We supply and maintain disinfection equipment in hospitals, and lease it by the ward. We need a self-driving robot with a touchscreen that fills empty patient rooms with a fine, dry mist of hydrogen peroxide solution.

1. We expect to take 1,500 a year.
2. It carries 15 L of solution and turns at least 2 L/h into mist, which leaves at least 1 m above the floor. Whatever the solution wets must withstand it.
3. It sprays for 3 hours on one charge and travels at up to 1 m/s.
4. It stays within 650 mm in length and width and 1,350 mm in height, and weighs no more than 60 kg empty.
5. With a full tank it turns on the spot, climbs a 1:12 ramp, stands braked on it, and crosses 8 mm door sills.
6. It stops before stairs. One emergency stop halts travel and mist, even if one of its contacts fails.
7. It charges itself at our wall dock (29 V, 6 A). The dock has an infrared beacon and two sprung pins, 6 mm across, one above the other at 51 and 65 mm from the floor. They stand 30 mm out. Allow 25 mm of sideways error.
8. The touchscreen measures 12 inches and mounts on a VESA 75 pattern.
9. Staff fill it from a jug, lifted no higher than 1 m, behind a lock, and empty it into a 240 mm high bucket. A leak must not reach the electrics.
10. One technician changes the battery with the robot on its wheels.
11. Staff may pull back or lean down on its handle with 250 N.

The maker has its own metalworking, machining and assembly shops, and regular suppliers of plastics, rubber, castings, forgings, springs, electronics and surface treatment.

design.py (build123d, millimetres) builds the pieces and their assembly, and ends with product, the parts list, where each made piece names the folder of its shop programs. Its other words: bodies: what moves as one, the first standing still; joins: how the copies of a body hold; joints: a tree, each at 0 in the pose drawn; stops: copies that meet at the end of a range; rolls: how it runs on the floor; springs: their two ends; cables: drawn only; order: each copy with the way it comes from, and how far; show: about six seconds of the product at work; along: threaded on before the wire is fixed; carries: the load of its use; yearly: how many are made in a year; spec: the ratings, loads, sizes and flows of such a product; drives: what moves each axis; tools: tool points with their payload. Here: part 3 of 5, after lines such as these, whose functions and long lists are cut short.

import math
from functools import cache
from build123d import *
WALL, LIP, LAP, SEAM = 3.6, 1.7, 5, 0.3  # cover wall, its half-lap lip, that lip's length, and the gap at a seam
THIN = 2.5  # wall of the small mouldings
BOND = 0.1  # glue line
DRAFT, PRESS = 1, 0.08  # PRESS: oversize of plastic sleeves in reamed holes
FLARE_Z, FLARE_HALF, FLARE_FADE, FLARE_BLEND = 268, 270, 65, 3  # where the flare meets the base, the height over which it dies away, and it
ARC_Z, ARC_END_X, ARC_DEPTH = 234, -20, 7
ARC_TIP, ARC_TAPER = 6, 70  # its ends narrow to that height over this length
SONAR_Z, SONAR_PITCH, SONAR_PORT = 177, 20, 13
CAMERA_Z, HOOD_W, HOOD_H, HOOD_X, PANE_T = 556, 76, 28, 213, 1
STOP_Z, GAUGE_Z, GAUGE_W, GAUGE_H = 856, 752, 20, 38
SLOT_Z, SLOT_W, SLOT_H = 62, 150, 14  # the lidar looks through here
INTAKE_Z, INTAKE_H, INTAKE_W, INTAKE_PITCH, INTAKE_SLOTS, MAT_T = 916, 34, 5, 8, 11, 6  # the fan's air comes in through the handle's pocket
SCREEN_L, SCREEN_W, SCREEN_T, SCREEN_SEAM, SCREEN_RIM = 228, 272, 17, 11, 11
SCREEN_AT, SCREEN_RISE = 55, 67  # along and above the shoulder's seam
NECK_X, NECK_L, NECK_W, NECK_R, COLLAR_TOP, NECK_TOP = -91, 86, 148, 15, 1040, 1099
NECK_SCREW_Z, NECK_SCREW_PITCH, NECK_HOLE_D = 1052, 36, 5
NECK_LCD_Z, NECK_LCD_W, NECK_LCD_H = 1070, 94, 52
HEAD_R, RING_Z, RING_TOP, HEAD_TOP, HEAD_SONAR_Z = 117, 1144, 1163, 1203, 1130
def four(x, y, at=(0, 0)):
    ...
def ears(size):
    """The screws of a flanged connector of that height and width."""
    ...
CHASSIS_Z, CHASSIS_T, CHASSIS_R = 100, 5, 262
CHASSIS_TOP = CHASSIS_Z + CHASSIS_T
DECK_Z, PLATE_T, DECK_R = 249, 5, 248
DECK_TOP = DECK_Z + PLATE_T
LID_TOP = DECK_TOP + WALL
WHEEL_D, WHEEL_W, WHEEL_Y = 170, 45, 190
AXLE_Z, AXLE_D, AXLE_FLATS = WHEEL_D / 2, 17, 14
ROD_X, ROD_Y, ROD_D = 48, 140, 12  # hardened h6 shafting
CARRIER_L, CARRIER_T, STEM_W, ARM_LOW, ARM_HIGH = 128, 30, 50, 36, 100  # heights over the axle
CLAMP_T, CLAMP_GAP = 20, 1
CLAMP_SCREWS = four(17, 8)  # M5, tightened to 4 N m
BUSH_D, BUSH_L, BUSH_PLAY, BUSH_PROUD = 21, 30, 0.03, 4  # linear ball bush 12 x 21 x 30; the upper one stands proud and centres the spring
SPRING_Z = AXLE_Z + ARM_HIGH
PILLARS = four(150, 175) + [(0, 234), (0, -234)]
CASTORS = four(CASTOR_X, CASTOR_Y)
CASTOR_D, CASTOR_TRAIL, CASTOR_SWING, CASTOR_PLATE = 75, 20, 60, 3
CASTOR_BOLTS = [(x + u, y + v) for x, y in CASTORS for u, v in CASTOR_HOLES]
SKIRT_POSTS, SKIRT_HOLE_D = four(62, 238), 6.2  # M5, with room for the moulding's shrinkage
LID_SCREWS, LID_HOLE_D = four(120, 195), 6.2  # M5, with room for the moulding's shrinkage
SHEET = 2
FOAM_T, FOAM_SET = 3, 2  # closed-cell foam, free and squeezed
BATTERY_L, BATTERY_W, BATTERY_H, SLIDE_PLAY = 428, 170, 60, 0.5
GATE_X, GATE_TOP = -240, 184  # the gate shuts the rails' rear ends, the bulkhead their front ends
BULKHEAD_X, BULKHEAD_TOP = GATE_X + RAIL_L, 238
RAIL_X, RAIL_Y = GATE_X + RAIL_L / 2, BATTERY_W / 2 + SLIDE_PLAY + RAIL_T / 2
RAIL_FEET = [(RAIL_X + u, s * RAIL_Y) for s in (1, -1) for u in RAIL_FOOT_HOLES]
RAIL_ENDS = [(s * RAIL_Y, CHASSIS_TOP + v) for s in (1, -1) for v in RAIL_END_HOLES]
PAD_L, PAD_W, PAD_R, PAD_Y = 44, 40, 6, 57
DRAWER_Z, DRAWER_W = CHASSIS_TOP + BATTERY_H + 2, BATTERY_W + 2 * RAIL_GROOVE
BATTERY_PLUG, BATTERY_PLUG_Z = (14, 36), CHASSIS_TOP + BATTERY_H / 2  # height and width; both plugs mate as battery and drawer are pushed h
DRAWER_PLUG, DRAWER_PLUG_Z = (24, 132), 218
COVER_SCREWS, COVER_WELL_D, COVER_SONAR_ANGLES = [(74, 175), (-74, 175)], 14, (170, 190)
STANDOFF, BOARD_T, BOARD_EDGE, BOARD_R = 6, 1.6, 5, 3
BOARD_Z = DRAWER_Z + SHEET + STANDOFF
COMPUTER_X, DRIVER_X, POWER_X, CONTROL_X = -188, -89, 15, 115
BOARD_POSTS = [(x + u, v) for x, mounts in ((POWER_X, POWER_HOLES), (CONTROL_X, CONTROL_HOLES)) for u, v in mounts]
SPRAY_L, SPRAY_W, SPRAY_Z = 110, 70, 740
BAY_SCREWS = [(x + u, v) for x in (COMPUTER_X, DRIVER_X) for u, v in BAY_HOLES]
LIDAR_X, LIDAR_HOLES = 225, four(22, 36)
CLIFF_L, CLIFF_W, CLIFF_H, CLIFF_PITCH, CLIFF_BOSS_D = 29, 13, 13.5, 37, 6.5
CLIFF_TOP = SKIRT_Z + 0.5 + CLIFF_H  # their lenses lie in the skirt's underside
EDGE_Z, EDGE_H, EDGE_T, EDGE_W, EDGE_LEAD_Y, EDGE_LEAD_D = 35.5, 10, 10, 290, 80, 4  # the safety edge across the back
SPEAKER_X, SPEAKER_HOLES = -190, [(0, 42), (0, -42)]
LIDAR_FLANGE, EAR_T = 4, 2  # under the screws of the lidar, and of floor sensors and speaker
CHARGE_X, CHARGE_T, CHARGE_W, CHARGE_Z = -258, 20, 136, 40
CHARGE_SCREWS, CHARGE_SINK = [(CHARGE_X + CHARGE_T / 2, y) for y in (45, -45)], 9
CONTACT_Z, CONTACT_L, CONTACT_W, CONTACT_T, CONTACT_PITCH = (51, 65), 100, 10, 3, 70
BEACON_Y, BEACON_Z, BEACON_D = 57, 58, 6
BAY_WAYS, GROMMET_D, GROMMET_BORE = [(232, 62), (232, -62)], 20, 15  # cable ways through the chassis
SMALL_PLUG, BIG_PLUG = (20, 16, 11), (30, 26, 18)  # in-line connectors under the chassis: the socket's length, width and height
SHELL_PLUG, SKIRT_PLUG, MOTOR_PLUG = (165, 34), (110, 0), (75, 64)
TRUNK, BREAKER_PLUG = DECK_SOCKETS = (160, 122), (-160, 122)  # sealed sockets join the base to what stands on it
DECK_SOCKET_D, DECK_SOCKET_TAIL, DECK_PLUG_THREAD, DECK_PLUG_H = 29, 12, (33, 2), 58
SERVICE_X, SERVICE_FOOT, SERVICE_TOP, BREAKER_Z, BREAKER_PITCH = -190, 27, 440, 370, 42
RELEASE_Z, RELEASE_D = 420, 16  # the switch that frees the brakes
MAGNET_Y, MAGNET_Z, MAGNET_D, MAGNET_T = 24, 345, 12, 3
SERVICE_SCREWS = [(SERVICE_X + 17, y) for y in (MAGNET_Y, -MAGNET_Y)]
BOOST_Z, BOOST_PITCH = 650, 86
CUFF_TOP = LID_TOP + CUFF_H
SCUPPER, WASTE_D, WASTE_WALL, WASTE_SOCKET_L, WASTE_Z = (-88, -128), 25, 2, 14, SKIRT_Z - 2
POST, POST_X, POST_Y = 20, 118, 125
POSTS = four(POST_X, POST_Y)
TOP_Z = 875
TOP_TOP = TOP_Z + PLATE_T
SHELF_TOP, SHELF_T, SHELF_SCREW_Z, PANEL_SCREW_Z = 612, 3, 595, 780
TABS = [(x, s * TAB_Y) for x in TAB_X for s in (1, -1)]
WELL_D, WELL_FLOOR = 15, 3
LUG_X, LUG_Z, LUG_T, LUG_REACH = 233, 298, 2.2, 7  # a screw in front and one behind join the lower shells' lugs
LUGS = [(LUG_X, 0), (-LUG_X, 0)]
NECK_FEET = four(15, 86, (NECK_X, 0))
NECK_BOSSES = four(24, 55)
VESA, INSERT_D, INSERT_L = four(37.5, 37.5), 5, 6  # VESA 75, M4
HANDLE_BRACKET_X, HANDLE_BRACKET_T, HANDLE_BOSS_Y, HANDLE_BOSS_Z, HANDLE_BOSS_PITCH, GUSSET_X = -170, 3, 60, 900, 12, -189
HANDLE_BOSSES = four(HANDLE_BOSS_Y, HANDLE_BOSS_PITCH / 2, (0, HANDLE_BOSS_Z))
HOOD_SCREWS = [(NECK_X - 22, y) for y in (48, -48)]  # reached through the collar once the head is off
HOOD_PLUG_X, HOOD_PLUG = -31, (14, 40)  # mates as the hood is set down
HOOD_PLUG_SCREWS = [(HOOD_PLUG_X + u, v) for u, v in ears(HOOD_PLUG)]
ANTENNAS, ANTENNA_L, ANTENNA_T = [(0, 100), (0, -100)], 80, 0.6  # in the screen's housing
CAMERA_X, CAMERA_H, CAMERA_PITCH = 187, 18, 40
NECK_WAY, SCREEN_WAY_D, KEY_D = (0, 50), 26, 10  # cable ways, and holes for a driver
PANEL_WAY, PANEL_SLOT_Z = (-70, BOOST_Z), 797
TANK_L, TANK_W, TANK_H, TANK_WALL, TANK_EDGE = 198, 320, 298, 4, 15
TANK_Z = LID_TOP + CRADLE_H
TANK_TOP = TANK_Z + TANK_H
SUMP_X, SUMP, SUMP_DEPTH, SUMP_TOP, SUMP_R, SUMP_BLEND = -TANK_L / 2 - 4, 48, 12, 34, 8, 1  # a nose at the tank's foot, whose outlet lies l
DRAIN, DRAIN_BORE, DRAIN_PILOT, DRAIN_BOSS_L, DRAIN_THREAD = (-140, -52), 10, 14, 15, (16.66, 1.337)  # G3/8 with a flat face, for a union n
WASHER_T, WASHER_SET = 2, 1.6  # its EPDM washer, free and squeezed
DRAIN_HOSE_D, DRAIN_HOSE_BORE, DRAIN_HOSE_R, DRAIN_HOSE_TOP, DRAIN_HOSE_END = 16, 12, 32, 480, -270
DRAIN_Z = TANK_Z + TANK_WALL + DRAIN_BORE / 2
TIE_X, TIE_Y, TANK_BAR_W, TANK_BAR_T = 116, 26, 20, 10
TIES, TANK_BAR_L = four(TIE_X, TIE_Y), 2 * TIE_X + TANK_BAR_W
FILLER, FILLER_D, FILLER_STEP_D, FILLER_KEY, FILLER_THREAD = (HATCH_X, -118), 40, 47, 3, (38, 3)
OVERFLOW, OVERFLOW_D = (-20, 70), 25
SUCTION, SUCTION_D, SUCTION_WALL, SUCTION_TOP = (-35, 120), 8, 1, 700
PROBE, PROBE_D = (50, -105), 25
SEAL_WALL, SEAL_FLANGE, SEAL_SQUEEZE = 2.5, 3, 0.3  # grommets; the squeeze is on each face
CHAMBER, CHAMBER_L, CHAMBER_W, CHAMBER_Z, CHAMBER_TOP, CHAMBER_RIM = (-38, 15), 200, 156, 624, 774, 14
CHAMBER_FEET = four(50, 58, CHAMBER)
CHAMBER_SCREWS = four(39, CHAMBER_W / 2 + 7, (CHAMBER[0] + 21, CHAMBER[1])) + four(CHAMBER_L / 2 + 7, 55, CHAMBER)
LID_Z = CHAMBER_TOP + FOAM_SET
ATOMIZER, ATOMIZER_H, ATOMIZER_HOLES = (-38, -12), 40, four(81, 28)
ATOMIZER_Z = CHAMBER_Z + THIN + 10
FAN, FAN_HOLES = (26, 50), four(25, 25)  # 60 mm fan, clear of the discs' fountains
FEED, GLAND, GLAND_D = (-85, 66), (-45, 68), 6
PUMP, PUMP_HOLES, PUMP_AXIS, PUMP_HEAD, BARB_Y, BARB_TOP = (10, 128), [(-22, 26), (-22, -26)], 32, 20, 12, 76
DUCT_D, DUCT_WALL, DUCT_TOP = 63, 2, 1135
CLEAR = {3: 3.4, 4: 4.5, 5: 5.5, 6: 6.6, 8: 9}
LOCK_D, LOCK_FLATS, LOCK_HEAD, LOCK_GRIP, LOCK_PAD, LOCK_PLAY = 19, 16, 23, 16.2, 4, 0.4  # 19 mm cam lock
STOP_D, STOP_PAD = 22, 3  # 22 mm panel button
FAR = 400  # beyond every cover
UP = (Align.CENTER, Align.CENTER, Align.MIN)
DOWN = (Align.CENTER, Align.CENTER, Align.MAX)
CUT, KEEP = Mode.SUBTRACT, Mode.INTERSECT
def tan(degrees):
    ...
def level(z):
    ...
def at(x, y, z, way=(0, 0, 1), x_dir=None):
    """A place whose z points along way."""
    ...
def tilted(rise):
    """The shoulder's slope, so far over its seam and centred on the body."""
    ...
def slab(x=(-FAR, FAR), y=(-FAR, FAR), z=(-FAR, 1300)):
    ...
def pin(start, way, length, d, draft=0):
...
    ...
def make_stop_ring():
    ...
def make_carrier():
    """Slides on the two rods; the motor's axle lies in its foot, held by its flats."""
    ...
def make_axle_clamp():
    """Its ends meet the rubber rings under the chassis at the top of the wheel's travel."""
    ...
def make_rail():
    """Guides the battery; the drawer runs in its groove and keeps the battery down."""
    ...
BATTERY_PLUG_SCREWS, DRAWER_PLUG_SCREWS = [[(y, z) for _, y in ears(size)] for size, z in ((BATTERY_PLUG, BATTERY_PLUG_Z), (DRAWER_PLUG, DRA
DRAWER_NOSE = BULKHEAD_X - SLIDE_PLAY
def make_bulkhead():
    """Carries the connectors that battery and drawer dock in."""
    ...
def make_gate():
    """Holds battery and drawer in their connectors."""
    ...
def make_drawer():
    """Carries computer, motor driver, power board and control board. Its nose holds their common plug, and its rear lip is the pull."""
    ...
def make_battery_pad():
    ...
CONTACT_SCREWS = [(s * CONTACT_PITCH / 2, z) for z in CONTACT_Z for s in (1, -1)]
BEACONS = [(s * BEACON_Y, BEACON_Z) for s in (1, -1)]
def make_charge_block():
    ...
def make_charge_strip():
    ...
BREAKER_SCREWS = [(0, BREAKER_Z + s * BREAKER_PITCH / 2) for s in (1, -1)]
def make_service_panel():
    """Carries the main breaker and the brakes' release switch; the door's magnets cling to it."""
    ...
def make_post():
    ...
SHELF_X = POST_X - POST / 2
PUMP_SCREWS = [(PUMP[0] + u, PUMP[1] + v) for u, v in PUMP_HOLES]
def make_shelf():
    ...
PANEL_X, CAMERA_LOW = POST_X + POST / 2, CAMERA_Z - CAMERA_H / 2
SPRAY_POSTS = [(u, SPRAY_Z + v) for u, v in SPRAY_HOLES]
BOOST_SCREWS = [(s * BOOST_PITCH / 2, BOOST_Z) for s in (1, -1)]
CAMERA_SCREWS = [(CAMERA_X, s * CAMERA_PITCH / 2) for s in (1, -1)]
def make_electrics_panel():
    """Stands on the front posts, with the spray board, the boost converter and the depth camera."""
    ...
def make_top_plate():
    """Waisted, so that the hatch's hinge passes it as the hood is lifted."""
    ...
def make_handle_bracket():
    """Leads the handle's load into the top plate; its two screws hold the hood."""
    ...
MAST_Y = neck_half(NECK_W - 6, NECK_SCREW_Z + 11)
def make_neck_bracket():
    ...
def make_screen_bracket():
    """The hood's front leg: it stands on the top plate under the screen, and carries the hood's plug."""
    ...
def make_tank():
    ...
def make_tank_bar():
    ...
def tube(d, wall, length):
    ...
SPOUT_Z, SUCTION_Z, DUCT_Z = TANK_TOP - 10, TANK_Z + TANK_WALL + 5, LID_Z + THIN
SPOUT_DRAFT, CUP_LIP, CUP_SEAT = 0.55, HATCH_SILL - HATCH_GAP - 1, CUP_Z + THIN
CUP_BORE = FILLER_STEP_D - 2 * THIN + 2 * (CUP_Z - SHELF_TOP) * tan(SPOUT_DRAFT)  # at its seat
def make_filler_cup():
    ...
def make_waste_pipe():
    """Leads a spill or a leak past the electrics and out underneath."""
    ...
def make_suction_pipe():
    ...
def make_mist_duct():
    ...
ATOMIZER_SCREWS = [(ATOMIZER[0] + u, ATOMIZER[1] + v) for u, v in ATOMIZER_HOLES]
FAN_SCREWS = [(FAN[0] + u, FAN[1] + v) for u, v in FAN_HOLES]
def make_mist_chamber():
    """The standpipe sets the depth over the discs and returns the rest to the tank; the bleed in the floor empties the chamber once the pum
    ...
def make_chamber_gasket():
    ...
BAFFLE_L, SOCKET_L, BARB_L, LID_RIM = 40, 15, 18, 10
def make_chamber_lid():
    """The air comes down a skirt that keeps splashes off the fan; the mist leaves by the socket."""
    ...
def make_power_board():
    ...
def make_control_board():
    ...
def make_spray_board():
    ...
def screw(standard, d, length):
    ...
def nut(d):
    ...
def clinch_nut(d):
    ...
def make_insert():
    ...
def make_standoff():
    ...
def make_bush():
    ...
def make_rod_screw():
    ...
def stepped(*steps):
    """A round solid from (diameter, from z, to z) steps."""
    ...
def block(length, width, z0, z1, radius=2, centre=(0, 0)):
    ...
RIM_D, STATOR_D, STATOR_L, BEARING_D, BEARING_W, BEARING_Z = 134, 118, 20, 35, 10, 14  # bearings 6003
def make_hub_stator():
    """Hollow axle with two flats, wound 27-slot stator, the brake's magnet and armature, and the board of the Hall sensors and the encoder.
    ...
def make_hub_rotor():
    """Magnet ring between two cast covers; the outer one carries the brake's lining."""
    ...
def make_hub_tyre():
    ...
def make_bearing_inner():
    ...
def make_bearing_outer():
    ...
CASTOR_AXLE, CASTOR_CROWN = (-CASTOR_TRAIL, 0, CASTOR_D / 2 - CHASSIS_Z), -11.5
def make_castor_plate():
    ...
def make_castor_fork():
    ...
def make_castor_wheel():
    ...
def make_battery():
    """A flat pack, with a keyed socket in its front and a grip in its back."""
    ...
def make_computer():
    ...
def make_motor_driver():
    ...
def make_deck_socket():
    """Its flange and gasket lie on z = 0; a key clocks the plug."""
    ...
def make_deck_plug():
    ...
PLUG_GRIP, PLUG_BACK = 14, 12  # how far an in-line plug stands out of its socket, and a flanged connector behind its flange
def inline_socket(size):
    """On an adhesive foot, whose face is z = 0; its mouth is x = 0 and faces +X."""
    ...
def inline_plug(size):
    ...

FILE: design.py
def flanged(size, z0, z1):
    """A keyed connector's body, on a flange that lies on z = 0."""
    with BuildPart() as body:
        add([block(*size, z0, z1), block(size[0], size[1] + 22, 0, EAR_T)])
        drill(Plane.XY, ears(size), CLEAR[3])
    return body.part


def docking_socket(size, back, mouth, floor):
    """Its insert floats a millimetre each way."""
    inside = (size[0] - 4, size[1] - 4)
    with BuildPart() as body:
        add(flanged(size, back, mouth))
        add([block(*inside, floor, mouth), drafted((0, 0), *inside, 2, mouth - math.copysign(1, mouth), mouth, -45)], mode=CUT)
    return body.part


def docking_plug(size, reach):
    with BuildPart() as body:
        add([flanged(size, 0, PLUG_BACK), block(size[0] - 4.2, size[1] - 4.2, -reach, 0)])
        chamfer(body.edges().group_by(Axis.Z)[0], 1.5)
    return body.part


def make_battery_plug():
    with BuildPart() as body:
        add(flanged(BATTERY_PLUG, -PLATE_T - FOAM_SET - 10, PLUG_BACK))
        chamfer(body.edges().group_by(Axis.Z)[0], 1.5)
    return body.part


def make_lidar():
    with BuildPart() as lidar:
        add([block(58, 84, -LIDAR_FLANGE, 0, 5), block(58, 58, -28, -4, 8), stepped((54, SLOT_Z - CHASSIS_Z - 14, -28))])
        fillet(lidar.edges().group_by(Axis.Z)[0], 4)
        drill(Plane.XY, LIDAR_HOLES, CLEAR[4])
    return lidar.part


def make_cliff_sensor():
    with BuildPart() as sensor:
        add([block(44, 8, -EAR_T, 0, 3), block(CLIFF_L, CLIFF_W, -CLIFF_H, 0, 1)])
        drill(Plane.XY, [(CLIFF_PITCH / 2, 0), (-CLIFF_PITCH / 2, 0)], CLEAR[3])
        add(pins([(9, 0), (-9, 0)], -CLIFF_H, 0.3 - CLIFF_H, 7), mode=CUT)
    return sensor.part


def make_safety_edge():
    """A hollow rubber strip whose contacts close under a foot's touch, and which then gives 6 mm more."""
    with BuildPart() as strip:
        add(lofted(*[skirt_row(EDGE_Z + s * EDGE_H / 2, 3 * abs(s) - EDGE_T) for s in (-1, 0, 1)]))
        add(slab((-FAR, 0), (-EDGE_W / 2, EDGE_W / 2)), mode=KEEP)
        add(skirt_skin(-BOND), mode=CUT)
    return strip.part


def make_speaker():
    with BuildPart() as speaker:
        add([block(20, 96, -EAR_T, 0, 5), block(70, 70, -40, 0, 8)])
        add(pin((0, 0, -31), (0, 0, -1), 9, 20, 66), mode=CUT)
        drill(Plane.XY, SPEAKER_HOLES, CLEAR[4])
    return speaker.part


def make_sonar():
    """Two transducers, set in their ports with sealant; their faces are z = 0."""
    with BuildPart() as sonar:
        add([block(17, 36, -19, -10), *pins([(0, SONAR_PITCH / 2), (0, -SONAR_PITCH / 2)], -10, 0, SONAR_PORT - BOND)])
        add(pins([(0, SONAR_PITCH / 2), (0, -SONAR_PITCH / 2)], -0.6, 0, SONAR_PORT - 3), mode=CUT)
    return sonar.part


def make_dock_receiver():
    return stepped((BEACON_D + PRESS, -CHARGE_T, 0), (BEACON_D + 2, 0, 2))


def make_breaker():
    with BuildPart() as breaker:
        add([block(19, 50, -40, 0), block(16, 28, 0, 5)])
        add(prism(Plane.YZ, [(-11, 5), (11, 5), (11, 10)], depth=6))
        add(pins([(0, BREAKER_PITCH / 2), (0, -BREAKER_PITCH / 2)], -8, 0, 3), mode=CUT)
        add(pins([(0, 14), (0, -14)], -48, -40, 5))
    return breaker.part


def make_release_switch():
    """A rotary selector; its bezel lies on z = 0."""
    with BuildPart() as switch:
        add([stepped((RELEASE_D + 4, 0, 3), (RELEASE_D, -26, 0)), block(17, 5, 3, 11)])
    return switch.part


def make_boost_converter():
    with BuildPart() as box:
        add([block(BOOST_PITCH + 12, 20, 0, 2, 4), block(74, 74, 0, 30, 4)])
        with Locations((0, 0, 30)):
            with GridLocations(8, 0, 8, 1):
                Box(4, 74, 10, mode=CUT)
        drill(Plane.XY, [(BOOST_PITCH / 2, 0), (-BOOST_PITCH / 2, 0)], CLEAR[3])
    return box.part


def make_depth_camera():
    with BuildPart() as camera:
        add(block(26, 62, 0, CAMERA_H, 3))
        add([pin((13, y, CAMERA_H / 2), (-1, 0, 0), 1.5, 9) for y in (-20, 0, 20)] + pins([(0, CAMERA_PITCH / 2), (0, -CAMERA_PITCH / 2)], 0, 6, 3), mode=CUT)
    return camera.part


def make_antenna():
    return block(ANTENNA_L, 14, 0, ANTENNA_T, 1)


def make_intake_filter():
    with BuildPart() as mat:
        add(upper_skin(WALL + BOND))
        add(window(BACK.offset(150), 0, INTAKE_Z, INTAKE_SLOTS * INTAKE_PITCH + 12, INTAKE_H + 14, 4), mode=KEEP)
        add(upper_skin(WALL + BOND + MAT_T), mode=CUT)
    return mat.part


def make_arc_lamp():
    with BuildPart() as strip:
        add(base_skin(ARC_DEPTH - 2, ARC_Z + 3, ARC_Z + 13))
        add([base_skin(ARC_DEPTH - BOND, SONAR_Z, FLARE_Z), slab(x=(-FAR, ARC_END_X + ARC_TAPER - 10))], mode=CUT)
    return strip.part


def make_bar_lamp():
    with BuildPart() as strip:
        add(lower_skin(-0.2))
        add(bar_outline(-1), mode=KEEP)
        add(lower_skin(2), mode=CUT)
    return strip.part


def make_display():
    """12.1-inch 4:3 panel, 246 x 184.5 active, under its touch glass."""
    with BuildPart() as panel:
        add([block(DISPLAY_L, DISPLAY_W, 0, DISPLAY_T, 1), block(SCREEN_L - 2 * SCREEN_RIM - 0.6, SCREEN_W - 2 * SCREEN_RIM - 0.6, DISPLAY_T, SCREEN_T - DISPLAY_Z - 0.2, 1)])
    return panel.part


def make_screen_computer():
    """Stands on four soldered, threaded spacers; its sockets face down."""
    with BuildPart() as board:
        add([block(110, 58, 2, 3.6), block(20, 20, 3.6, 5, 1, (-20, 0)), block(30, 30, 3.6, 6, 1, (25, 0)), block(17, 17, -2, 2), *pins(ANDROID_SCREWS, 0, 2, 5.5)])
        drill(Plane.XY, ANDROID_SCREWS, 3)
    return board.part


def make_neck_display():
    with BuildPart() as panel:
        add([block(NECK_LCD_W, NECK_LCD_H, 0, 1, 1), block(NECK_LCD_W - 8, NECK_LCD_H - 8, -7, 0)])
    return panel.part


def make_level_display():
    with BuildPart() as panel:
        add([block(GAUGE_W, GAUGE_H - 1, 0, GAUGE_PAD + 1, 1), block(GAUGE_W + 7, GAUGE_H + 7, -6, 0, 1)])
    return panel.part


def make_stop_body():
    with BuildPart() as body:
        add(stepped((28, 0, 5), (STOP_D, -34, 0)))
        add(pins([(0, 0)], -2, 5, 14.2), mode=CUT)
        add([slab((x - 1.5, x + 1.5), (y - 0.3, y + 0.3), (-41, -34)) for x, y in four(4, 5)])
    return body.part


def make_stop_head():
    with BuildPart() as head:
        add(stepped((34, 10, 22)))
        fillet(head.edges().group_by(Axis.Z)[-1], 6)
        add(stepped((14, 2, 10)))
        with BuildSketch(level(22)):
            for start in (0, 120, 240):
                SlotArc(CenterArc((0, 0), 7, start, 70), 1.5)
        extrude(amount=-0.7, mode=CUT)
    return head.part


def panel_nut(d, across):
    with BuildPart() as part:
        with BuildSketch():
            RegularPolygon(across / 2, 6, major_radius=False)
            Circle(d / 2, mode=CUT)
        extrude(amount=-3)
    return part.part


def make_lock_barrel():
    with BuildPart() as barrel:
        Cylinder(LOCK_D / 2, LOCK_GRIP - 0.2, align=DOWN)
        Box(LOCK_D, LOCK_FLATS, 40, mode=KEEP)
        Cylinder(LOCK_HEAD / 2, 2.5, align=UP)
        chamfer(barrel.edges().group_by(Axis.Z)[-1], 1)
        Cylinder(6.55, 50, mode=CUT)
    return barrel.part


def make_lock_plug():
    """Drawn locked, with the cam toward +X."""
    with BuildPart() as plug:
        add([stepped((13, -LOCK_GRIP, 2.5), (8, -LOCK_GRIP - 5, -LOCK_GRIP)), block(42.5, 15, -LOCK_GRIP - 2, -LOCK_GRIP, 5, (13.75, 0))])
        add(slab((-3.4, 3.4), (-1.1, 1.1), (-12, 4)), mode=CUT)
    return plug.part


# The hatch's hinge: the hatch's edge is y = 0 and the skin z = 0.
HINGE_PIVOT = (0, -HINGE_DROP, -HINGE_DEPTH)


def make_hinge_leaf():
    """Bedded on the curved wall, which falls away by 1.8 mm along it."""
    bed = [(y, -WALL - BOND - fall) for y, fall in ((-5, 0.1), (-18, 0.65), (-HINGE_DROP - 5, 1.9))]
    with BuildPart() as leaf:
        add(prism(FRONT, bed + [(y, z - 1.2) for y, z in bed[::-1]], depth=HINGE_W / 2))
        add([slab((x - 1, x + 1), (-HINGE_DROP - 4, -HINGE_DROP + 4), (-HINGE_DEPTH - 4, bed[-1][1])) for x in (HINGE_W / 2 - 1, 1 - HINGE_W / 2)])
        add(pin((-HINGE_W / 2, *HINGE_PIVOT[1:]), (1, 0, 0), HINGE_W, 3))
    return leaf.part


def make_hinge_arm():
    reach, back = 32, -WALL - BOND
    with BuildPart() as arm:
        with BuildSketch(Plane.YZ):
            with Locations(HINGE_PIVOT[1:]):
                Circle(reach + 1)
                Circle(reach - 1, mode=CUT)
            with Locations((-HINGE_DROP - 1, back)):
                Rectangle(60, 60, align=(Align.MIN, Align.MAX), mode=KEEP)
            with Locations(HINGE_PIVOT[1:]):
                Rectangle(2, reach, align=(Align.CENTER, Align.MAX))
                Circle(2.8)
                Circle(1.55, mode=CUT)
            with Locations((reach - HINGE_DROP - 1, back)):
                Rectangle(22, 2, align=(Align.MIN, Align.MAX))
        extrude(amount=HINGE_W / 2 - 2.2, both=True)
    return arm.part


def seal(bore, wall):
    """A rubber grommet, drawn free: its flange lies on z = 0, and its lip spreads under the wall."""
    r, hole = bore / 2 - SEAL_SQUEEZE, bore / 2 + SEAL_WALL + SEAL_SQUEEZE
    return turned([(r, SEAL_FLANGE), (hole + 2.5, SEAL_FLANGE), (hole + 2.5, 0), (hole, 0), (hole, -wall), (hole + 0.7, -wall - 0.3), (hole - 0.7, -wall - 3), (r, -wall - 3)])


def sleeve(bore, length):
    """A flanged rubber sleeve between two pipes, drawn free: its flange lies on z = 0."""
    r, seat = bore / 2 - SEAL_SQUEEZE, bore / 2 + SEAL_WALL + SEAL_SQUEEZE
    return turned([(r + 1, SEAL_FLANGE), (seat + 2, SEAL_FLANGE), (seat + 2, 0), (seat, 0), (seat, 1 - length), (seat - 0.7, -length), (r, -length), (r, SEAL_FLANGE - 1.5)])


def grommet(t):
    """Guards a cable from the edge of a sheet t thick, whose outer face is z = 0."""
    r, hole, flange = GROMMET_BORE / 2, GROMMET_D / 2, GROMMET_D / 2 + 2.5
    return turned([(r, 2), (flange, 2), (flange, 0), (hole, 0), (hole, -t), (hole + 0.7, -t - 0.3), (hole - 0.7, -t - 3), (r, -t - 3)])


def make_level_probe():
    """One float runs the whole length of a reed chain; drawn empty."""
    low = 6 - TANK_H
    return stepped((32, 0, 8), (PROBE_D, -12, 0), (10, low, -12), (22, low + 2, low + 24))


def make_leak_sensor():
    return block(12, 20, 0, 8)


def make_drain_boss():
    """Spin-welded to the tank's wall, which is z = 0."""
    with BuildPart() as boss:
        add(stepped((DRAIN_PILOT - BOND, -TANK_WALL, 0), (25, 0, 4), (DRAIN_THREAD[0], 4, DRAIN_BOSS_L)))
        drill(Plane.XY, [(0, 0)], DRAIN_BORE)
    return boss.part


COCK_FACE, COCK_COLLAR, COCK_NECK_D, COCK_TAIL, COCK_PLUG_D = DRAIN_BOSS_L + WASHER_SET, 2, 13.5, 30, 15  # the face lies so far from the tank's wall
UNION_START = 7


def make_drain_body():
    """An angle cock: the inlet points along +X, and the hose barb along -Y."""
    face = SUMP_X - COCK_FACE - DRAIN[0]
    with BuildPart() as body:
        add([stepped((22, -10, 12)), pin((0, 0, 0), (1, 0, 0), face, COCK_NECK_D), pin((face, 0, 0), (-1, 0, 0), COCK_COLLAR, DRAIN_THREAD[0] - 0.3), pin((0, 0, 0), (0, -1, 0), COCK_TAIL, DRAIN_HOSE_BORE + 0.6)])
        add([stepped((COCK_PLUG_D + 0.05, -8, 12), (COCK_PLUG_D + 1.1, 7.9, 10.1)), pin((0, 0, 0), (1, 0, 0), FAR, DRAIN_BORE), pin((0, 0, 0), (0, -1, 0), FAR, DRAIN_BORE - 1)], mode=CUT)
    return body.part


def make_drain_nut():
    """Captive behind the cock's collar: it squeezes the washer whichever way the cock points."""
    with BuildPart() as union:
        with BuildSketch(level(UNION_START)):
            RegularPolygon(11, 6, major_radius=False)
            Circle(COCK_NECK_D / 2 + 0.1, mode=CUT)
        extrude(amount=COCK_FACE + COCK_COLLAR + 2.5 - UNION_START)
        add(stepped((DRAIN_THREAD[0], UNION_START, COCK_FACE + COCK_COLLAR)), mode=CUT)
    return union.part


def make_drain_plug():
    """Drawn shut; a bead keeps it in the body."""
    with BuildPart() as plug:
        add([stepped((COCK_PLUG_D, -8, 14), (COCK_PLUG_D + 1, 8, 10), (10, 14, 24)), block(6, 36, 22, 34)])
        add([Solid.make_sphere(DRAIN_BORE / 2 - 0.2), pin((0, 0, 0), (-1, 0, 0), 10, DRAIN_BORE - 1), pin((0, 0, 0), (0, -1, 0), 10, DRAIN_BORE - 0.8)], mode=CUT)
    return plug.part


def make_filler_neck():
    """Its flange is welded on the funnel's seat, which is z = 0; the basket strains the liquid."""
    r, seat = FILLER_THREAD[0] / 2, CUP_BORE / 2 - 0.3
    with BuildPart() as neck:
        add(turned([(seat, 0), (seat + 5, 0), (seat + 1, 1.5), (r, 1.5), (r, -11), (r - 2, -11), (r - 3, -49), (0, -49), (0, -50), (r - 2, -50), (r - 1, -13), (seat - 0.1, -13)]))
        with BuildSketch(level(-51)):
            with GridLocations(5, 5, 5, 5):
                Rectangle(3.5, 3.5)
        extrude(amount=3, mode=CUT)
    return neck.part


def make_filler_cap():
    with BuildPart() as cap:
        add([stepped((FILLER_THREAD[0], -8.5, 1.5), (FILLER_THREAD[0] + 6, 1.5, 4)), block(FILLER_THREAD[0], 5, 4, 24)])
        add(pins([(0, 0)], -8.5, 1.5, FILLER_THREAD[0] - 6) + pins([(0, 9)], 0, 5, 2), mode=CUT)  # the small hole is the vent
    return cap.part


def make_atomizer():
    """Six replaceable 20 mm discs in a stainless case, and the level sensor that cuts them off."""
    discs = [(x, y) for x in (-48, 0, 48) for y in (18, -18)]
    with BuildPart() as unit:
        add([block(174, 70, 0, 1.5, 5), block(148, 76, 0, ATOMIZER_H - 2, 3), *pins(discs, 1, ATOMIZER_H, 29), *pins([(-24, 28)], 1, ATOMIZER_H + 20, 8)])
        add(pins(discs, ATOMIZER_H - 4, ATOMIZER_H, 18), mode=CUT)
        drill(Plane.XY, ATOMIZER_HOLES, 4)
    return unit.part


FAN_T = 25


def make_fan_frame():
    with BuildPart() as frame:
        add([block(60, 60, 0, 4, 4), block(60, 60, FAN_T - 4, FAN_T, 4), stepped((59.6, 0, FAN_T))])
        drill(Plane.XY, [(0, 0)], 57)
        add(stepped((31, 0, 3), (3, 3, 15)))
        with PolarLocations(22, 3, -90):
            Box(15, 3.8, 3, align=UP)
        drill(Plane.XY, FAN_HOLES, 4.3)
    return frame.part


def make_fan_rotor():
    with BuildPart() as rotor:
        add(stepped((31, 3.1, FAN_T - 0.5)))
        with PolarLocations(20, 7):
            with Locations((0, 0, 14)):
                Box(12, 18, 1, rotation=(50, 0, 0))
        add(stepped((3.1, 0, 15.1)), mode=CUT)
    return rotor.part


def make_fan_filter():
    with BuildPart() as guard:
        add(block(60, 60, 0, 4, 4))
        with BuildSketch():
            with GridLocations(7, 0, 7, 1):
                Rectangle(5, 56)
            Circle(28, mode=KEEP)
        extrude(amount=4, mode=CUT)
        drill(Plane.XY, FAN_HOLES, 4.3)
    return guard.part


def make_pump_body():
    """Gear motor and head along +X; the tube inside joins the two barbs."""
    with BuildPart() as pump:
        add([block(66, 62, 0, 2.5, 4), slab((6, 9), (-22, 22), (0, PUMP_AXIS)), at(0, 0, PUMP_AXIS, (1, 0, 0)) * stepped((34, -34, 8), (54, 8, 32))])
        add(pins([(PUMP_HEAD, BARB_Y), (PUMP_HEAD, -BARB_Y)], PUMP_AXIS, BARB_TOP, SUCTION_D))
        add(pins([(PUMP_HEAD, BARB_Y), (PUMP_HEAD, -BARB_Y)], PUMP_AXIS, BARB_TOP, 5) + [pin((12, 0, PUMP_AXIS), (1, 0, 0), 17, 44)], mode=CUT)
        add(pin((8, 0, PUMP_AXIS), (1, 0, 0), 24, 5))
        drill(Plane.XY, PUMP_HOLES, CLEAR[4])
    return pump.part


def make_pump_rotor():
    with BuildPart() as rotor:
        add(stepped((22, 12.1, 28.9)))
        with Locations((0, 0, 13)):
            with PolarLocations(13, 3):
                Cylinder(6, 15, align=UP)
        drill(Plane.XY, [(0, 0)], 5.1)
    return rotor.part


HOSE_D, HOSE_GRIP, CLIP_D = 12, 12, 11.2  # the clips squeeze the hose's wall by a fifth
PUMP_IN, PUMP_OUT = [(PUMP[0] + PUMP_HEAD, PUMP[1] + s * BARB_Y, SHELF_TOP + BARB_TOP - HOSE_GRIP) for s in (1, -1)]
PIPE_END, LID_END = (*SUCTION, SUCTION_TOP - HOSE_GRIP), (*FEED, LID_Z + THIN + BARB_L - HOSE_GRIP)


def hose(corners, radius, d, bore):
    with BuildPart() as part:
        with BuildLine() as way:
            FilletPolyline(*corners, radius=radius)
        with BuildSketch(Plane(corners[0], z_dir=Vector(corners[1]) - Vector(corners[0]))):
            Circle(d / 2)
            Circle(bore / 2, mode=CUT)
        sweep(path=way.line)
    return part.part


def arch(start, end):
    """A hose between two upright barbs."""
    top = max(start[2], end[2]) + HOSE_GRIP + 34
    return hose([start, (*start[:2], top), (*end[:2], top), end], 28, HOSE_D, SUCTION_D)


def make_suction_hose():
    return arch(PIPE_END, PUMP_IN)


def make_feed_hose():
    return arch(PUMP_OUT, LID_END)


DRAIN_HOSE = [(DRAIN[0], DRAIN[1] - COCK_TAIL + 15, DRAIN_Z), (DRAIN[0], -118, DRAIN_Z), (DRAIN[0], -118, DRAIN_HOSE_TOP), (-176, -58, DRAIN_HOSE_TOP), (-208, -68, DRAIN_Z), (-208, 0, DRAIN_Z), (DRAIN_HOSE_END, 0, DRAIN_Z)]


def make_drain_hose():
    """Drawn stowed, in a loop behind the rear door. Pulled out through its port it lies level with the tank's floor, and reaches 330 mm to a bucket."""
    return hose(DRAIN_HOSE, DRAIN_HOSE_R, DRAIN_HOSE_D, DRAIN_HOSE_BORE)


def make_hose_stopper():
    """Keeps the drips in and the hose's end outside."""
    with BuildPart() as stopper:
        add([stepped((DRAIN_HOSE_BORE + 0.4, -14, 0), (DRAIN_HOSE_D + 6, 0, 2.5)), block(18, 3, 2.5, 10, 1)])
        add(stepped((DRAIN_HOSE_BORE - 3, -14, 0)), mode=CUT)
    return stopper.part


def o_ring(bore, cord):
    with BuildPart() as ring:
        Torus((bore + cord) / 2, cord / 2)
    return ring.part


# ---------------------------------------------------------------- Places

RISE, FALL, AHEAD, ASTERN, LEFTWARD, RIGHTWARD = (0, 0, 1), (0, 0, -1), (1, 0, 0), (-1, 0, 0), (0, 1, 0), (0, -1, 0)
SIDES = {"left": 1, "right": -1}
SCREEN, HEAD = SLOPE * Pos(SCREEN_AT, 0, SCREEN_RISE), Pos(NECK_X, 0, 0)
NORMAL = tuple(tilted(0).z_dir)
HUBS = [at(0, s * WHEEL_Y, AXLE_Z, (0, s, 0), AHEAD) for s in SIDES.values()]
CARRIERS = [Pos(0, s * ROD_Y, AXLE_Z) for s in SIDES.values()]
RODS_BY_SIDE = [(x, s * ROD_Y) for s in SIDES.values() for x in (ROD_X, -ROD_X)]
LOCKS = [at(*DOOR_LOCK, ASTERN, RISE), at(*HATCH_LOCK, RIGHTWARD, RISE)]
STOP = at(*STOP_SEAT, AHEAD, LEFTWARD)
DRAIN_COCK, HOOD_PLUG_Z = Pos(*DRAIN, DRAIN_Z), TOP_TOP + SHEET + STANDOFF
DRAIN_BOSS = at(SUMP_X, DRAIN[1], DRAIN_Z, ASTERN)
POWER_BOARD, CONTROL_BOARD = Pos(POWER_X, 0, BOARD_Z), Pos(CONTROL_X, 0, BOARD_Z)
DRAWER_PLUG_X, SOCKET_X = DRAWER_NOSE - SHEET - STANDOFF, BULKHEAD_X + PLATE_T  # where the connectors' flanges lie
SHELL_CONNECTOR, SKIRT_CONNECTOR = Pos(*SHELL_PLUG, CHASSIS_Z - BOND), Location((*SKIRT_PLUG, CHASSIS_Z - BOND), (0, 0, 180))
MOTOR_CONNECTORS = [Location((MOTOR_PLUG[0], s * MOTOR_PLUG[1], CHASSIS_Z - BOND), (0, 0, 180)) for s in SIDES.values()]
RELEASE = at(SERVICE_X, 0, RELEASE_Z, ASTERN, RISE)
SPRAY_BOARD = at(PANEL_X + SHEET + STANDOFF, 0, SPRAY_Z, AHEAD, LEFTWARD)
NECK_LCD = at(NECK_X + neck_half(NECK_L, NECK_LCD_Z) + BOND, 0, NECK_LCD_Z, (1, 0, tan(NECK_DRAFT)), LEFTWARD)
TIE_L, LEAK = 350, (TANK_L / 2 - 12, 0)


def upright(points, z, way=RISE):
    return [at(x, y, z, way) for x, y in points]


def facing(points, x, way=AHEAD):
    return [at(x, y, z, way) for y, z in points]


def each(part, places):
    return [place * part for place in places]


if __name__ == "__main__":
    pan3, button4, button5, button6 = screw("ISO7045", 3, 6), screw("ISO7380", 4, 6), screw("ISO7380", 5, 8), screw("ISO7380", 6, 16)
    tapping, small_tapping, button12 = screw("TAPPING", 3.5, 13), screw("TAPPING", 2.9, 9.5), screw("ISO7380", 4, 12)
    assembly = Compound(children=[
        Pos(0, 0, CHASSIS_Z) * make_chassis_plate(),  # Chassis plate-1
        *each(make_castor_plate(), upright(CASTORS, CHASSIS_Z)),  # Castor plate
        *each(make_castor_fork(), upright(CASTORS, CHASSIS_Z)),  # Castor fork
        *each(make_castor_wheel(), [Pos(x, y, CHASSIS_Z) * at(*CASTOR_AXLE, LEFTWARD) for x, y in CASTORS]),  # Castor wheel
        *each(screw("ISO7380", 6, 8), upright(CASTOR_BOLTS, CHASSIS_Z - CASTOR_PLATE, FALL)),  # Castor bolt
        *each(make_guide_rod(), upright(RODS_BY_SIDE, CHASSIS_TOP)),  # Guide rod
        *each(make_pillar(), upright(PILLARS, CHASSIS_TOP)),  # Pillar
        *each(screw("ISO7380", 6, 14), upright(PILLARS, CHASSIS_Z, FALL)),  # Chassis screw
        *each(make_rod_screw(), upright(RODS_BY_SIDE, CHASSIS_Z, FALL) + upright(RODS_BY_SIDE, DECK_TOP)),  # Rod screw
        *each(make_stop_ring(), upright(RODS_BY_SIDE, CHASSIS_TOP) + upright(RODS_BY_SIDE, CHASSIS_Z, FALL)),  # Stop ring
        *each(make_carrier(), CARRIERS),  # Carrier
        *each(make_bush(), [at(x, y, AXLE_Z + z, way) for x, y in RODS_BY_SIDE for z, way in ((ARM_HIGH + BUSH_PROUD, FALL), (ARM_LOW, RISE))]),  # Bush
        *each(make_spring(), upright(RODS_BY_SIDE, SPRING_Z)),  # Spring
        *each(make_axle_clamp(), CARRIERS),  # Axle clamp
        *each(screw("ISO4762", 5, 30), [carrier * place for carrier in CARRIERS for place in upright(CLAMP_SCREWS, -CLAMP_GAP - CLAMP_T, FALL)]),  # Clamp screw
        *each(make_hub_stator(), HUBS),  # Hub motor stator
        *each(make_hub_rotor(), HUBS),  # Hub motor rotor
        *each(make_hub_tyre(), HUBS),  # Tyre
        *each(make_bearing_inner(), [hub * Pos(0, 0, z) for hub in HUBS for z in (BEARING_Z, -BEARING_Z - BEARING_W)]),  # Hub bearing inner ring
        *each(make_bearing_outer(), [hub * Pos(0, 0, z) for hub in HUBS for z in (BEARING_Z, -BEARING_Z - BEARING_W)]),  # Hub bearing outer ring
        Pos(LIDAR_X, 0, CHASSIS_Z) * make_lidar(),  # Lidar-1
        *each(screw("ISO7380", 4, 8), upright(LIDAR_SCREWS, CHASSIS_Z - LIDAR_FLANGE, FALL)),  # Lidar screw
        *each(make_cliff_sensor(), CLIFFS),  # Floor sensor
        *each(small_tapping, upright(CLIFF_SCREWS, CLIFF_TOP)),  # Floor sensor screw
        Pos(SPEAKER_X, 0, CHASSIS_Z) * make_speaker(),  # Speaker-1
        *each(button4, upright(SPEAKER_SCREWS, CHASSIS_Z - EAR_T, FALL)),  # Speaker screw
        SHELL_CONNECTOR * inline_socket(SMALL_PLUG),  # Shell socket-1
        SHELL_CONNECTOR * inline_plug(SMALL_PLUG),  # Shell plug-1
        SKIRT_CONNECTOR * inline_socket(SMALL_PLUG),  # Skirt socket-1
        SKIRT_CONNECTOR * inline_plug(SMALL_PLUG),  # Skirt plug-1
        *each(inline_socket(BIG_PLUG), MOTOR_CONNECTORS),  # Motor socket
        *each(inline_plug(BIG_PLUG), MOTOR_CONNECTORS),  # Motor plug
        make_charge_block(),  # Charge block-1
        *each(make_charge_strip(), [at(CHARGE_X - CONTACT_T, 0, z, ASTERN, LEFTWARD) for z in CONTACT_Z]),  # Charge strip
        *each(screw("ISO10642", 3, 30), facing(CONTACT_SCREWS, CHARGE_X - CONTACT_T, ASTERN)),  # Strip screw
        *each(nut(3), facing(CONTACT_SCREWS, CHARGE_X + CHARGE_T)),  # Strip nut
        *each(make_dock_receiver(), facing(BEACONS, CHARGE_X, ASTERN)),  # Dock receiver
        *each(screw("ISO10642", 4, 16), upright(CHARGE_SCREWS, CHASSIS_TOP)),  # Block screw
        *each(make_rail(), [Location((RAIL_X, s * RAIL_Y, CHASSIS_TOP), (0, 0, 90 - 90 * s)) for s in SIDES.values()]),  # Rail
        *each(button12, upright(RAIL_FEET, CHASSIS_Z, FALL) + facing(RAIL_ENDS, SOCKET_X)),  # Rail screw
        at(BULKHEAD_X, 0, 0, AHEAD, LEFTWARD) * make_bulkhead(),  # Bulkhead-1
        *each(make_battery_pad(), [at(BULKHEAD_X + (FOAM_T - FOAM_SET) / 2, s * PAD_Y, BATTERY_PLUG_Z, ASTERN, LEFTWARD) for s in (1, -1)]),  # Battery pad
        at(SOCKET_X, 0, BATTERY_PLUG_Z, AHEAD, RISE) * make_battery_plug(),  # Battery plug-1
        at(SOCKET_X, 0, DRAWER_PLUG_Z, AHEAD, RISE) * docking_socket(DRAWER_PLUG, PLUG_BACK, -PLATE_T, 5),  # Drawer socket-1
        Pos(GATE_X + BATTERY_L / 2, 0, CHASSIS_TOP) * make_battery(),  # Battery-1
        make_drawer(),  # Drawer-1
        at(DRAWER_PLUG_X, 0, DRAWER_PLUG_Z, ASTERN, RISE) * docking_plug(DRAWER_PLUG, SOCKET_X + 4 - DRAWER_PLUG_X),  # Drawer plug-1
        at(GATE_X - SHEET, 0, 0, AHEAD, LEFTWARD) * make_gate(),  # Gate-1
        *each(button12, facing(RAIL_ENDS, GATE_X - SHEET, ASTERN)),  # Gate screw

        *each(make_standoff(), upright(BOARD_POSTS, DRAWER_Z) + facing(SPRAY_POSTS + BOOST_SCREWS, PANEL_X) + upright(HOOD_PLUG_SCREWS, TOP_TOP) + upright(BAY_SCREWS, DRAWER_Z) + facing(DRAWER_PLUG_SCREWS, DRAWER_NOSE, ASTERN)),  # Standoff
        POWER_BOARD * make_power_board(),  # Power board-1
        CONTROL_BOARD * make_control_board(),  # Control board-1
        SPRAY_BOARD * make_spray_board(),  # Spray board-1
        *each(pan3, upright(BOARD_POSTS, BOARD_Z + BOARD_T) + facing(SPRAY_POSTS, PANEL_X + SHEET + STANDOFF + BOARD_T) + facing(BOOST_SCREWS, PANEL_X + SHEET + STANDOFF + 2)),  # Board screw
        Pos(COMPUTER_X, 0, BOARD_Z) * make_computer(),  # Navigation computer-1
        Pos(DRIVER_X, 0, BOARD_Z) * make_motor_driver(),  # Motor driver-1
        *each(pan3, upright(BAY_SCREWS, BOARD_Z + 2)),  # Bay screw
        Pos(0, 0, DECK_Z) * make_deck(),  # Deck-1
        *each(button6, upright(PILLARS, DECK_TOP)),  # Deck screw
        Pos(*TRUNK, DECK_TOP) * make_deck_socket(),  # Trunk socket-1
        Pos(*TRUNK, DECK_TOP) * make_deck_plug(),  # Trunk plug-1
        Pos(*BREAKER_PLUG, DECK_TOP) * make_deck_socket(),  # Breaker socket-1
        Pos(*BREAKER_PLUG, DECK_TOP) * make_deck_plug(),  # Breaker plug-1
        *each(panel_nut(DECK_SOCKET_D, 34), upright(DECK_SOCKETS, DECK_Z)),  # Socket nut
        *each(make_post(), upright(POSTS, DECK_TOP)),  # Post
        *each(button6, upright(POSTS, DECK_Z, FALL) + upright(POSTS, TOP_TOP)),  # Post screw
        make_skirt(),  # Skirt-1
        make_safety_edge(),  # Safety edge-1
        make_lidar_bezel(),  # Lidar bezel-1
        make_lidar_window(),  # Lidar window-1
        *each(button5, upright(SKIRT_POSTS, CHASSIS_Z - WELL_FLOOR, FALL)),  # Skirt screw
        make_base_shell(),  # Base shell-1
        Pos(*SCUPPER, WASTE_Z) * make_waste_pipe(),  # Waste pipe-1
        *each(screw("ISO7380", 5, 20), upright(LID_SCREWS, CUFF_TOP)),  # Base screw
        make_base_cover(),  # Base cover-1
        *each(screw("ISO7380", 4, 8), facing(COVER_SCREWS, GATE_X - SHEET - THIN, ASTERN)),  # Cover screw
        *each(make_sonar(), SONARS + [HEAD_SONAR] + COVER_SONARS),  # Sonar
        make_arc_lamp(),  # Arc lamp-1
        make_light_arc(),  # Light arc-1
        make_service_panel(),  # Service panel-1
        *each(screw("ISO7380", 5, 25), upright(SERVICE_SCREWS, CUFF_TOP + SHEET)),  # Service screw
        at(SERVICE_X + SHEET, 0, BREAKER_Z, ASTERN, RIGHTWARD) * make_breaker(),  # Main breaker-1
        *each(screw("ISO7045", 3, 8), facing(BREAKER_SCREWS, SERVICE_X, ASTERN)),  # Breaker screw
        RELEASE * make_release_switch(),  # Release switch-1
        RELEASE * Pos(0, 0, -SHEET) * panel_nut(RELEASE_D, 19),  # Release switch nut-1
        Pos(*LEAK, LID_TOP) * make_leak_sensor(),  # Leak sensor-1
        Pos(0, 0, TANK_Z) * make_tank(),  # Tank-1
        DRAIN_BOSS * make_drain_boss(),  # Drain boss-1
        DRAIN_BOSS * Pos(0, 0, DRAIN_BOSS_L + (WASHER_SET - WASHER_T) / 2) * tube(15, 2.5, WASHER_T),  # Drain washer-1
        DRAIN_BOSS * make_drain_nut(),  # Drain cock nut-1
        DRAIN_COCK * make_drain_body(),  # Drain cock body-1
        DRAIN_COCK * make_drain_plug(),  # Drain cock plug-1
        make_drain_hose(),  # Drain hose-1
        at(*DRAIN_HOSE[0], RIGHTWARD) * Pos(0, 0, 3) * tube(DRAIN_HOSE_D + 1.2, 1, 7),  # Drain clip-1
        at(*DRAIN_HOSE[-1], ASTERN, RISE) * make_hose_stopper(),  # Hose stopper-1
        Pos(*FILLER, TANK_TOP) * seal(FILLER_D, TANK_WALL),  # Filler seal-1
        Pos(*OVERFLOW, TANK_TOP) * seal(OVERFLOW_D, TANK_WALL),  # Overflow seal-1
        Pos(*SUCTION, TANK_TOP) * seal(SUCTION_D, TANK_WALL),  # Suction seal-1
        Pos(*PROBE, TANK_TOP) * seal(PROBE_D, TANK_WALL),  # Probe seal-1
        Pos(*PROBE, TANK_TOP + SEAL_FLANGE) * make_level_probe(),  # Level probe-1
        *each(stepped((6, -TIE_L, 0)), upright(TIES, DECK_Z - 8 + TIE_L)),  # Tie rod
        *each(make_tank_bar(), upright([(0, TIE_Y), (0, -TIE_Y)], TANK_TOP)),  # Tank bar
        *each(nut(6), upright(TIES, DECK_Z, FALL) + upright(TIES, TANK_TOP + TANK_BAR_T)),  # Tie nut
        make_shelf(),  # Shelf-1
        *each(clinch_nut(5), upright(TABS, SHELF_TOP - SHELF_T, FALL) + [at(x * (SHELF_X - SHELF_T) / POST_X, y, SHELF_SCREW_Z, (-x, 0, 0)) for x, y in POSTS]),  # Clinch nut M5
        *each(clinch_nut(4), upright(PUMP_SCREWS, SHELF_TOP - SHELF_T, FALL) + [at(NECK_X + u, s * (MAST_Y - SHEET), NECK_SCREW_Z, (0, -s, 0)) for u, s in NECK_SCREWS] + facing(COVER_SCREWS, GATE_X)),  # Clinch nut M4
        *each(screw("ISO4762", 5, 30), facing([(y, SHELF_SCREW_Z) for y in (POST_Y, -POST_Y)], PANEL_X + SHEET) + facing([(y, SHELF_SCREW_Z) for y in (POST_Y, -POST_Y)], -PANEL_X, ASTERN)),  # Shelf screw
        Pos(*PROBE, SHELF_TOP) * grommet(SHELF_T),  # Shelf grommet-1
        make_mist_chamber(),  # Mist chamber-1
        *each(tapping, upright(CHAMBER_FEET, SHELF_TOP - SHELF_T, FALL)),  # Chamber foot screw
        Pos(*ATOMIZER, ATOMIZER_Z) * make_atomizer(),  # Atomizer-1
        *each(screw("TAPPING", 3.5, 9.5), upright(ATOMIZER_SCREWS, ATOMIZER_Z + 1.5)),  # Atomizer screw
        Pos(0, 0, CHAMBER_TOP + (FOAM_SET - FOAM_T) / 2) * make_chamber_gasket(),  # Chamber gasket-1
        make_chamber_lid(),  # Chamber lid-1
        *each(tapping, upright(CHAMBER_SCREWS, LID_Z + THIN)),  # Lid screw
        Pos(*GLAND, LID_Z + THIN) * seal(GLAND_D, THIN),  # Cable grommet-1
        Pos(*FAN, LID_Z + THIN) * make_fan_frame(),  # Fan frame-1
        Pos(*FAN, LID_Z + THIN) * make_fan_rotor(),  # Fan rotor-1
        Pos(*FAN, LID_Z + THIN + FAN_T) * make_fan_filter(),  # Fan filter-1
        *each(screw("TAPPING", 3.5, 38), upright(FAN_SCREWS, LID_Z + THIN + FAN_T + 4)),  # Fan screw
        Pos(*PUMP, SHELF_TOP) * make_pump_body(),  # Pump body-1
        at(*PUMP, SHELF_TOP + PUMP_AXIS, AHEAD) * make_pump_rotor(),  # Pump rotor-1
        *each(screw("ISO7380", 4, 10), upright(PUMP_SCREWS, SHELF_TOP + 2.5)),  # Pump screw
        make_filler_cup(),  # Filler cup-1
        Pos(*FILLER, CUP_SEAT) * make_filler_neck(),  # Filler neck-1
        Pos(*FILLER, CUP_SEAT) * make_filler_cap(),  # Filler cap-1
        Pos(*SUCTION, SUCTION_Z) * make_suction_pipe(),  # Suction pipe-1
        make_suction_hose(),  # Suction hose-1
        make_feed_hose(),  # Feed hose-1
        *each(tube(CLIP_D + 2, 1, 6), [Pos(x, y, z + 2) for x, y, z in (PIPE_END, PUMP_IN, PUMP_OUT, LID_END)]),  # Hose clip
        make_electrics_panel(),  # Electrics panel-1
        at(PANEL_X + SHEET, *PANEL_WAY, AHEAD) * grommet(SHEET),  # Panel grommet-1
        *each(screw("ISO7380", 5, 12), facing([(y, PANEL_SCREW_Z) for y in (POST_Y, -POST_Y)], PANEL_X + SHEET)),  # Panel screw
        at(PANEL_X + SHEET + STANDOFF, 0, BOOST_Z, AHEAD, LEFTWARD) * make_boost_converter(),  # Boost converter-1
        Pos(CAMERA_X, 0, CAMERA_LOW) * make_depth_camera(),  # Depth camera-1
        *each(pan3, upright(CAMERA_SCREWS, CAMERA_LOW - SHEET, FALL)),  # Camera screw
        make_lower_shell_left(),  # Lower shell left-1
        make_lower_shell_right(),  # Lower shell right-1
        *each(button12, upright(LUGS, LUG_Z - LUG_T, FALL)),  # Seam screw
        *each(nut(4), upright(LUGS, LUG_Z + LUG_T)),  # Seam nut
        *each(screw("ISO7380", 5, 10), upright(TABS, SHELF_TOP + WELL_FLOOR)),  # Tab screw
        make_front_strip(),  # Front strip-1
        at(HOOD_X + BOND, 0, CAMERA_Z, AHEAD, LEFTWARD) * make_camera_window(),  # Camera window-1
        make_light_bar(),  # Light bar-1
        make_bar_lamp(),  # Bar lamp-1
        make_rear_door(),  # Rear door-1
        *each(stepped((MAGNET_D, 0, MAGNET_T)), facing([(y, MAGNET_Z) for y in (MAGNET_Y, -MAGNET_Y)], SERVICE_X, ASTERN)),  # Magnet
        *each(make_lock_barrel(), LOCKS),  # Lock barrel
        *each(make_lock_plug(), LOCKS),  # Lock plug
        *each(panel_nut(LOCK_D, 22), [lock * Pos(0, 0, -LOCK_PAD) for lock in LOCKS]),  # Lock nut
        make_band_left(),  # Band left-1
        make_band_right(),  # Band right-1
        Pos(0, 0, TOP_Z) * make_top_plate(),  # Top plate-1
        *each(grommet(PLATE_T), upright(BAY_WAYS, CHASSIS_TOP) + upright([(NECK_X, NECK_WAY[1])], TOP_TOP)),  # Plate grommet
        make_upper_shell(),  # Upper shell-1
        make_intake_filter(),  # Intake filter-1
        make_hatch(),  # Hatch-1
        HINGE * make_hinge_leaf(),  # Hinge leaf-1
        HINGE * make_hinge_arm(),  # Hinge arm-1
        make_handle_bracket(),  # Handle bracket-1
        *each(make_neck_bracket(), [Location((NECK_X, 0, 0), (0, 0, turn)) for turn in (90, -90)]),  # Neck bracket
        make_screen_bracket(),  # Screen bracket-1
        *each(screw("ISO7380", 4, 8), upright(NECK_FEET, TOP_TOP + SHEET)),  # Bracket screw
        *each(screw("ISO7380", 5, 10), upright(HOOD_SCREWS, TOP_TOP + HANDLE_BRACKET_T)),  # Hood screw
        Pos(HOOD_PLUG_X, 0, TOP_Z - EAR_T) * docking_socket(HOOD_PLUG, -PLUG_BACK, EAR_T + PLATE_T, -4),  # Hood socket-1
        Pos(HOOD_PLUG_X, 0, HOOD_PLUG_Z) * docking_plug(HOOD_PLUG, SHEET + STANDOFF + 10),  # Hood plug-1
        *each(pan3, upright(HOOD_PLUG_SCREWS, TOP_Z - EAR_T, FALL) + upright(HOOD_PLUG_SCREWS, HOOD_PLUG_Z + EAR_T) + facing(DRAWER_PLUG_SCREWS, DRAWER_PLUG_X - EAR_T, ASTERN) + facing(DRAWER_PLUG_SCREWS + BATTERY_PLUG_SCREWS, SOCKET_X + EAR_T)),  # Connector screw
        make_handle(),  # Handle-1
        *each(screw("TAPPING", 5.5, 22), facing(HANDLE_BOSSES, HANDLE_BRACKET_X + HANDLE_BRACKET_T)),  # Handle screw
        make_shoulder(),  # Shoulder-1
        make_front_panel(),  # Front panel-1
        STOP * make_stop_body(),  # Stop button body-1
        STOP * make_stop_head(),  # Stop button head-1
        STOP * Pos(0, 0, -STOP_PAD) * panel_nut(STOP_D, 25),  # Stop button nut-1
        GAUGE * Pos(0, 0, -GAUGE_PAD - BOND) * make_level_display(),  # Level display-1
        SLOPE * make_top_cover(),  # Top cover-1
        SCREEN * make_screen_back(),  # Screen back-1
        *each(make_insert(), [SCREEN * place for place in upright(VESA, 0, FALL)]),  # Screen insert
        *each(screw("ISO7380", 4, 10), [SCREEN * place for place in upright(VESA, -THIN - SHEET, FALL)]),  # Screen screw
        *each(make_antenna(), [SCREEN * Pos(u, v, THIN + BOND) for u, v in ANTENNAS]),  # Antenna
        SCREEN * Pos(0, 0, THIN) * make_screen_computer(),  # Screen computer-1
        *each(screw("ISO10642", 3, 6), [SCREEN * place for place in upright(ANDROID_SCREWS, 0, FALL)]),  # Computer screw
        *each(make_display_pad(), [SCREEN * Pos(u, v, THIN) for u, v in CUSHIONS]),  # Display pad
        SCREEN * Pos(0, 0, DISPLAY_Z) * make_display(),  # Display-1
        SCREEN * make_screen_bezel(),  # Screen bezel-1
        *each(small_tapping, [SCREEN * place for place in upright(BEZEL_SCREWS, BEZEL_HEAD_Z, FALL)]),  # Bezel screw
        Pos(NECK_X, 0, DUCT_Z + SOCKET_L) * sleeve(DUCT_D, 12),  # Duct foot seal-1
        Pos(NECK_X, 0, DUCT_Z) * make_mist_duct(),  # Mist duct-1
        Pos(NECK_X, 0, DUCT_TOP) * sleeve(2 * SPIGOT_R, 10),  # Duct top seal-1
        HEAD * make_neck(),  # Neck-1
        NECK_LCD * make_neck_display(),  # Neck display-1
        *each(screw("ISO7380", 4, 8), [at(NECK_X + u, s * neck_half(NECK_W, NECK_SCREW_Z - 3), NECK_SCREW_Z, (0, s, 0)) for u, s in NECK_SCREWS]),  # Neck screw
        HEAD * make_head_bowl(),  # Head bowl-1
        *each(tapping, [HEAD * place for place in upright(NECK_BOSSES, NECK_TOP + 3)]),  # Bowl screw
        HEAD * make_head_ring(),  # Head ring-1
        HEAD * Pos(0, 0, RING_TOP - GROOVE_DEPTH / 2) * o_ring(2 * ORING_R - ORING_CORD, ORING_CORD),  # Head O-ring-1
        *each(o_ring(SCREW_SEAL_D, SCREW_SEAL_CORD), [HEAD * place for place in upright(HEAD_SCREWS, PAD_TOP - SEAT_DEPTH / 2)]),  # Screw O-ring
        HEAD * make_head_cap(),  # Head cap-1
        *each(screw("TAPPING", 3.5, 32), [HEAD * place for place in upright(HEAD_SCREWS, RING_Z - 3, FALL)]),  # Head screw
    ])


# ---------------------------------------------------------------- Product

def copies(name, first, last=None):
    """Copies first to last of a piece, or 1 to first."""
    return [f"{name}-{k}" for k in (range(first, last + 1) if last else range(1, first + 1))]


def put(what, way=None, travel=40, **more):
    step = {"put": [what if what[0] == "@" or what[-1].isdigit() else f"{what}-1"] if isinstance(what, str) else what, **more}
    return {**step, "from": list(way), "travel": travel} if way else step


def group(name, way, travel, *steps):
    return [{"group": name, "steps": list(steps)}, put("@" + name, way, travel)]


def made(material, finish, *names):
    return {name: {"folder": name.lower().replace(" ", "_"), "material": material, "finish": finish} for name in names}


def unit(bought, **parts):
    """The parts of a bought unit, as (material, finish, grams, threads...)."""
    return {name.replace("_", " "): {"bought": bought, "material": material, "finish": finish, "grams": grams, **({"threads": threads} if threads else {})} for name, (material, finish, grams, *threads) in parts.items()}


def thread(male, d, pitch, z0, z1, x=0, y=0):
    return {"male": male, "d": d, "pitch": pitch, "from": [x, y, z0], "to": [x, y, z1]}


def hinge(name, on, place, axis, **more):
    return {"name": name, "type": "hinge", "on": on, "moves": name, "at": list(place), "axis": list(axis), **more}


def slide(name, on, place, axis, **more):
    return {**hinge(name, on, place, axis, **more), "type": "slide"}


def spot(place, x=0, y=0, z=0):
    return tuple(round(v, 2) for v in (place * Pos(x, y, z)).position)


def outward(place):
    return tuple(Plane(place).z_dir)
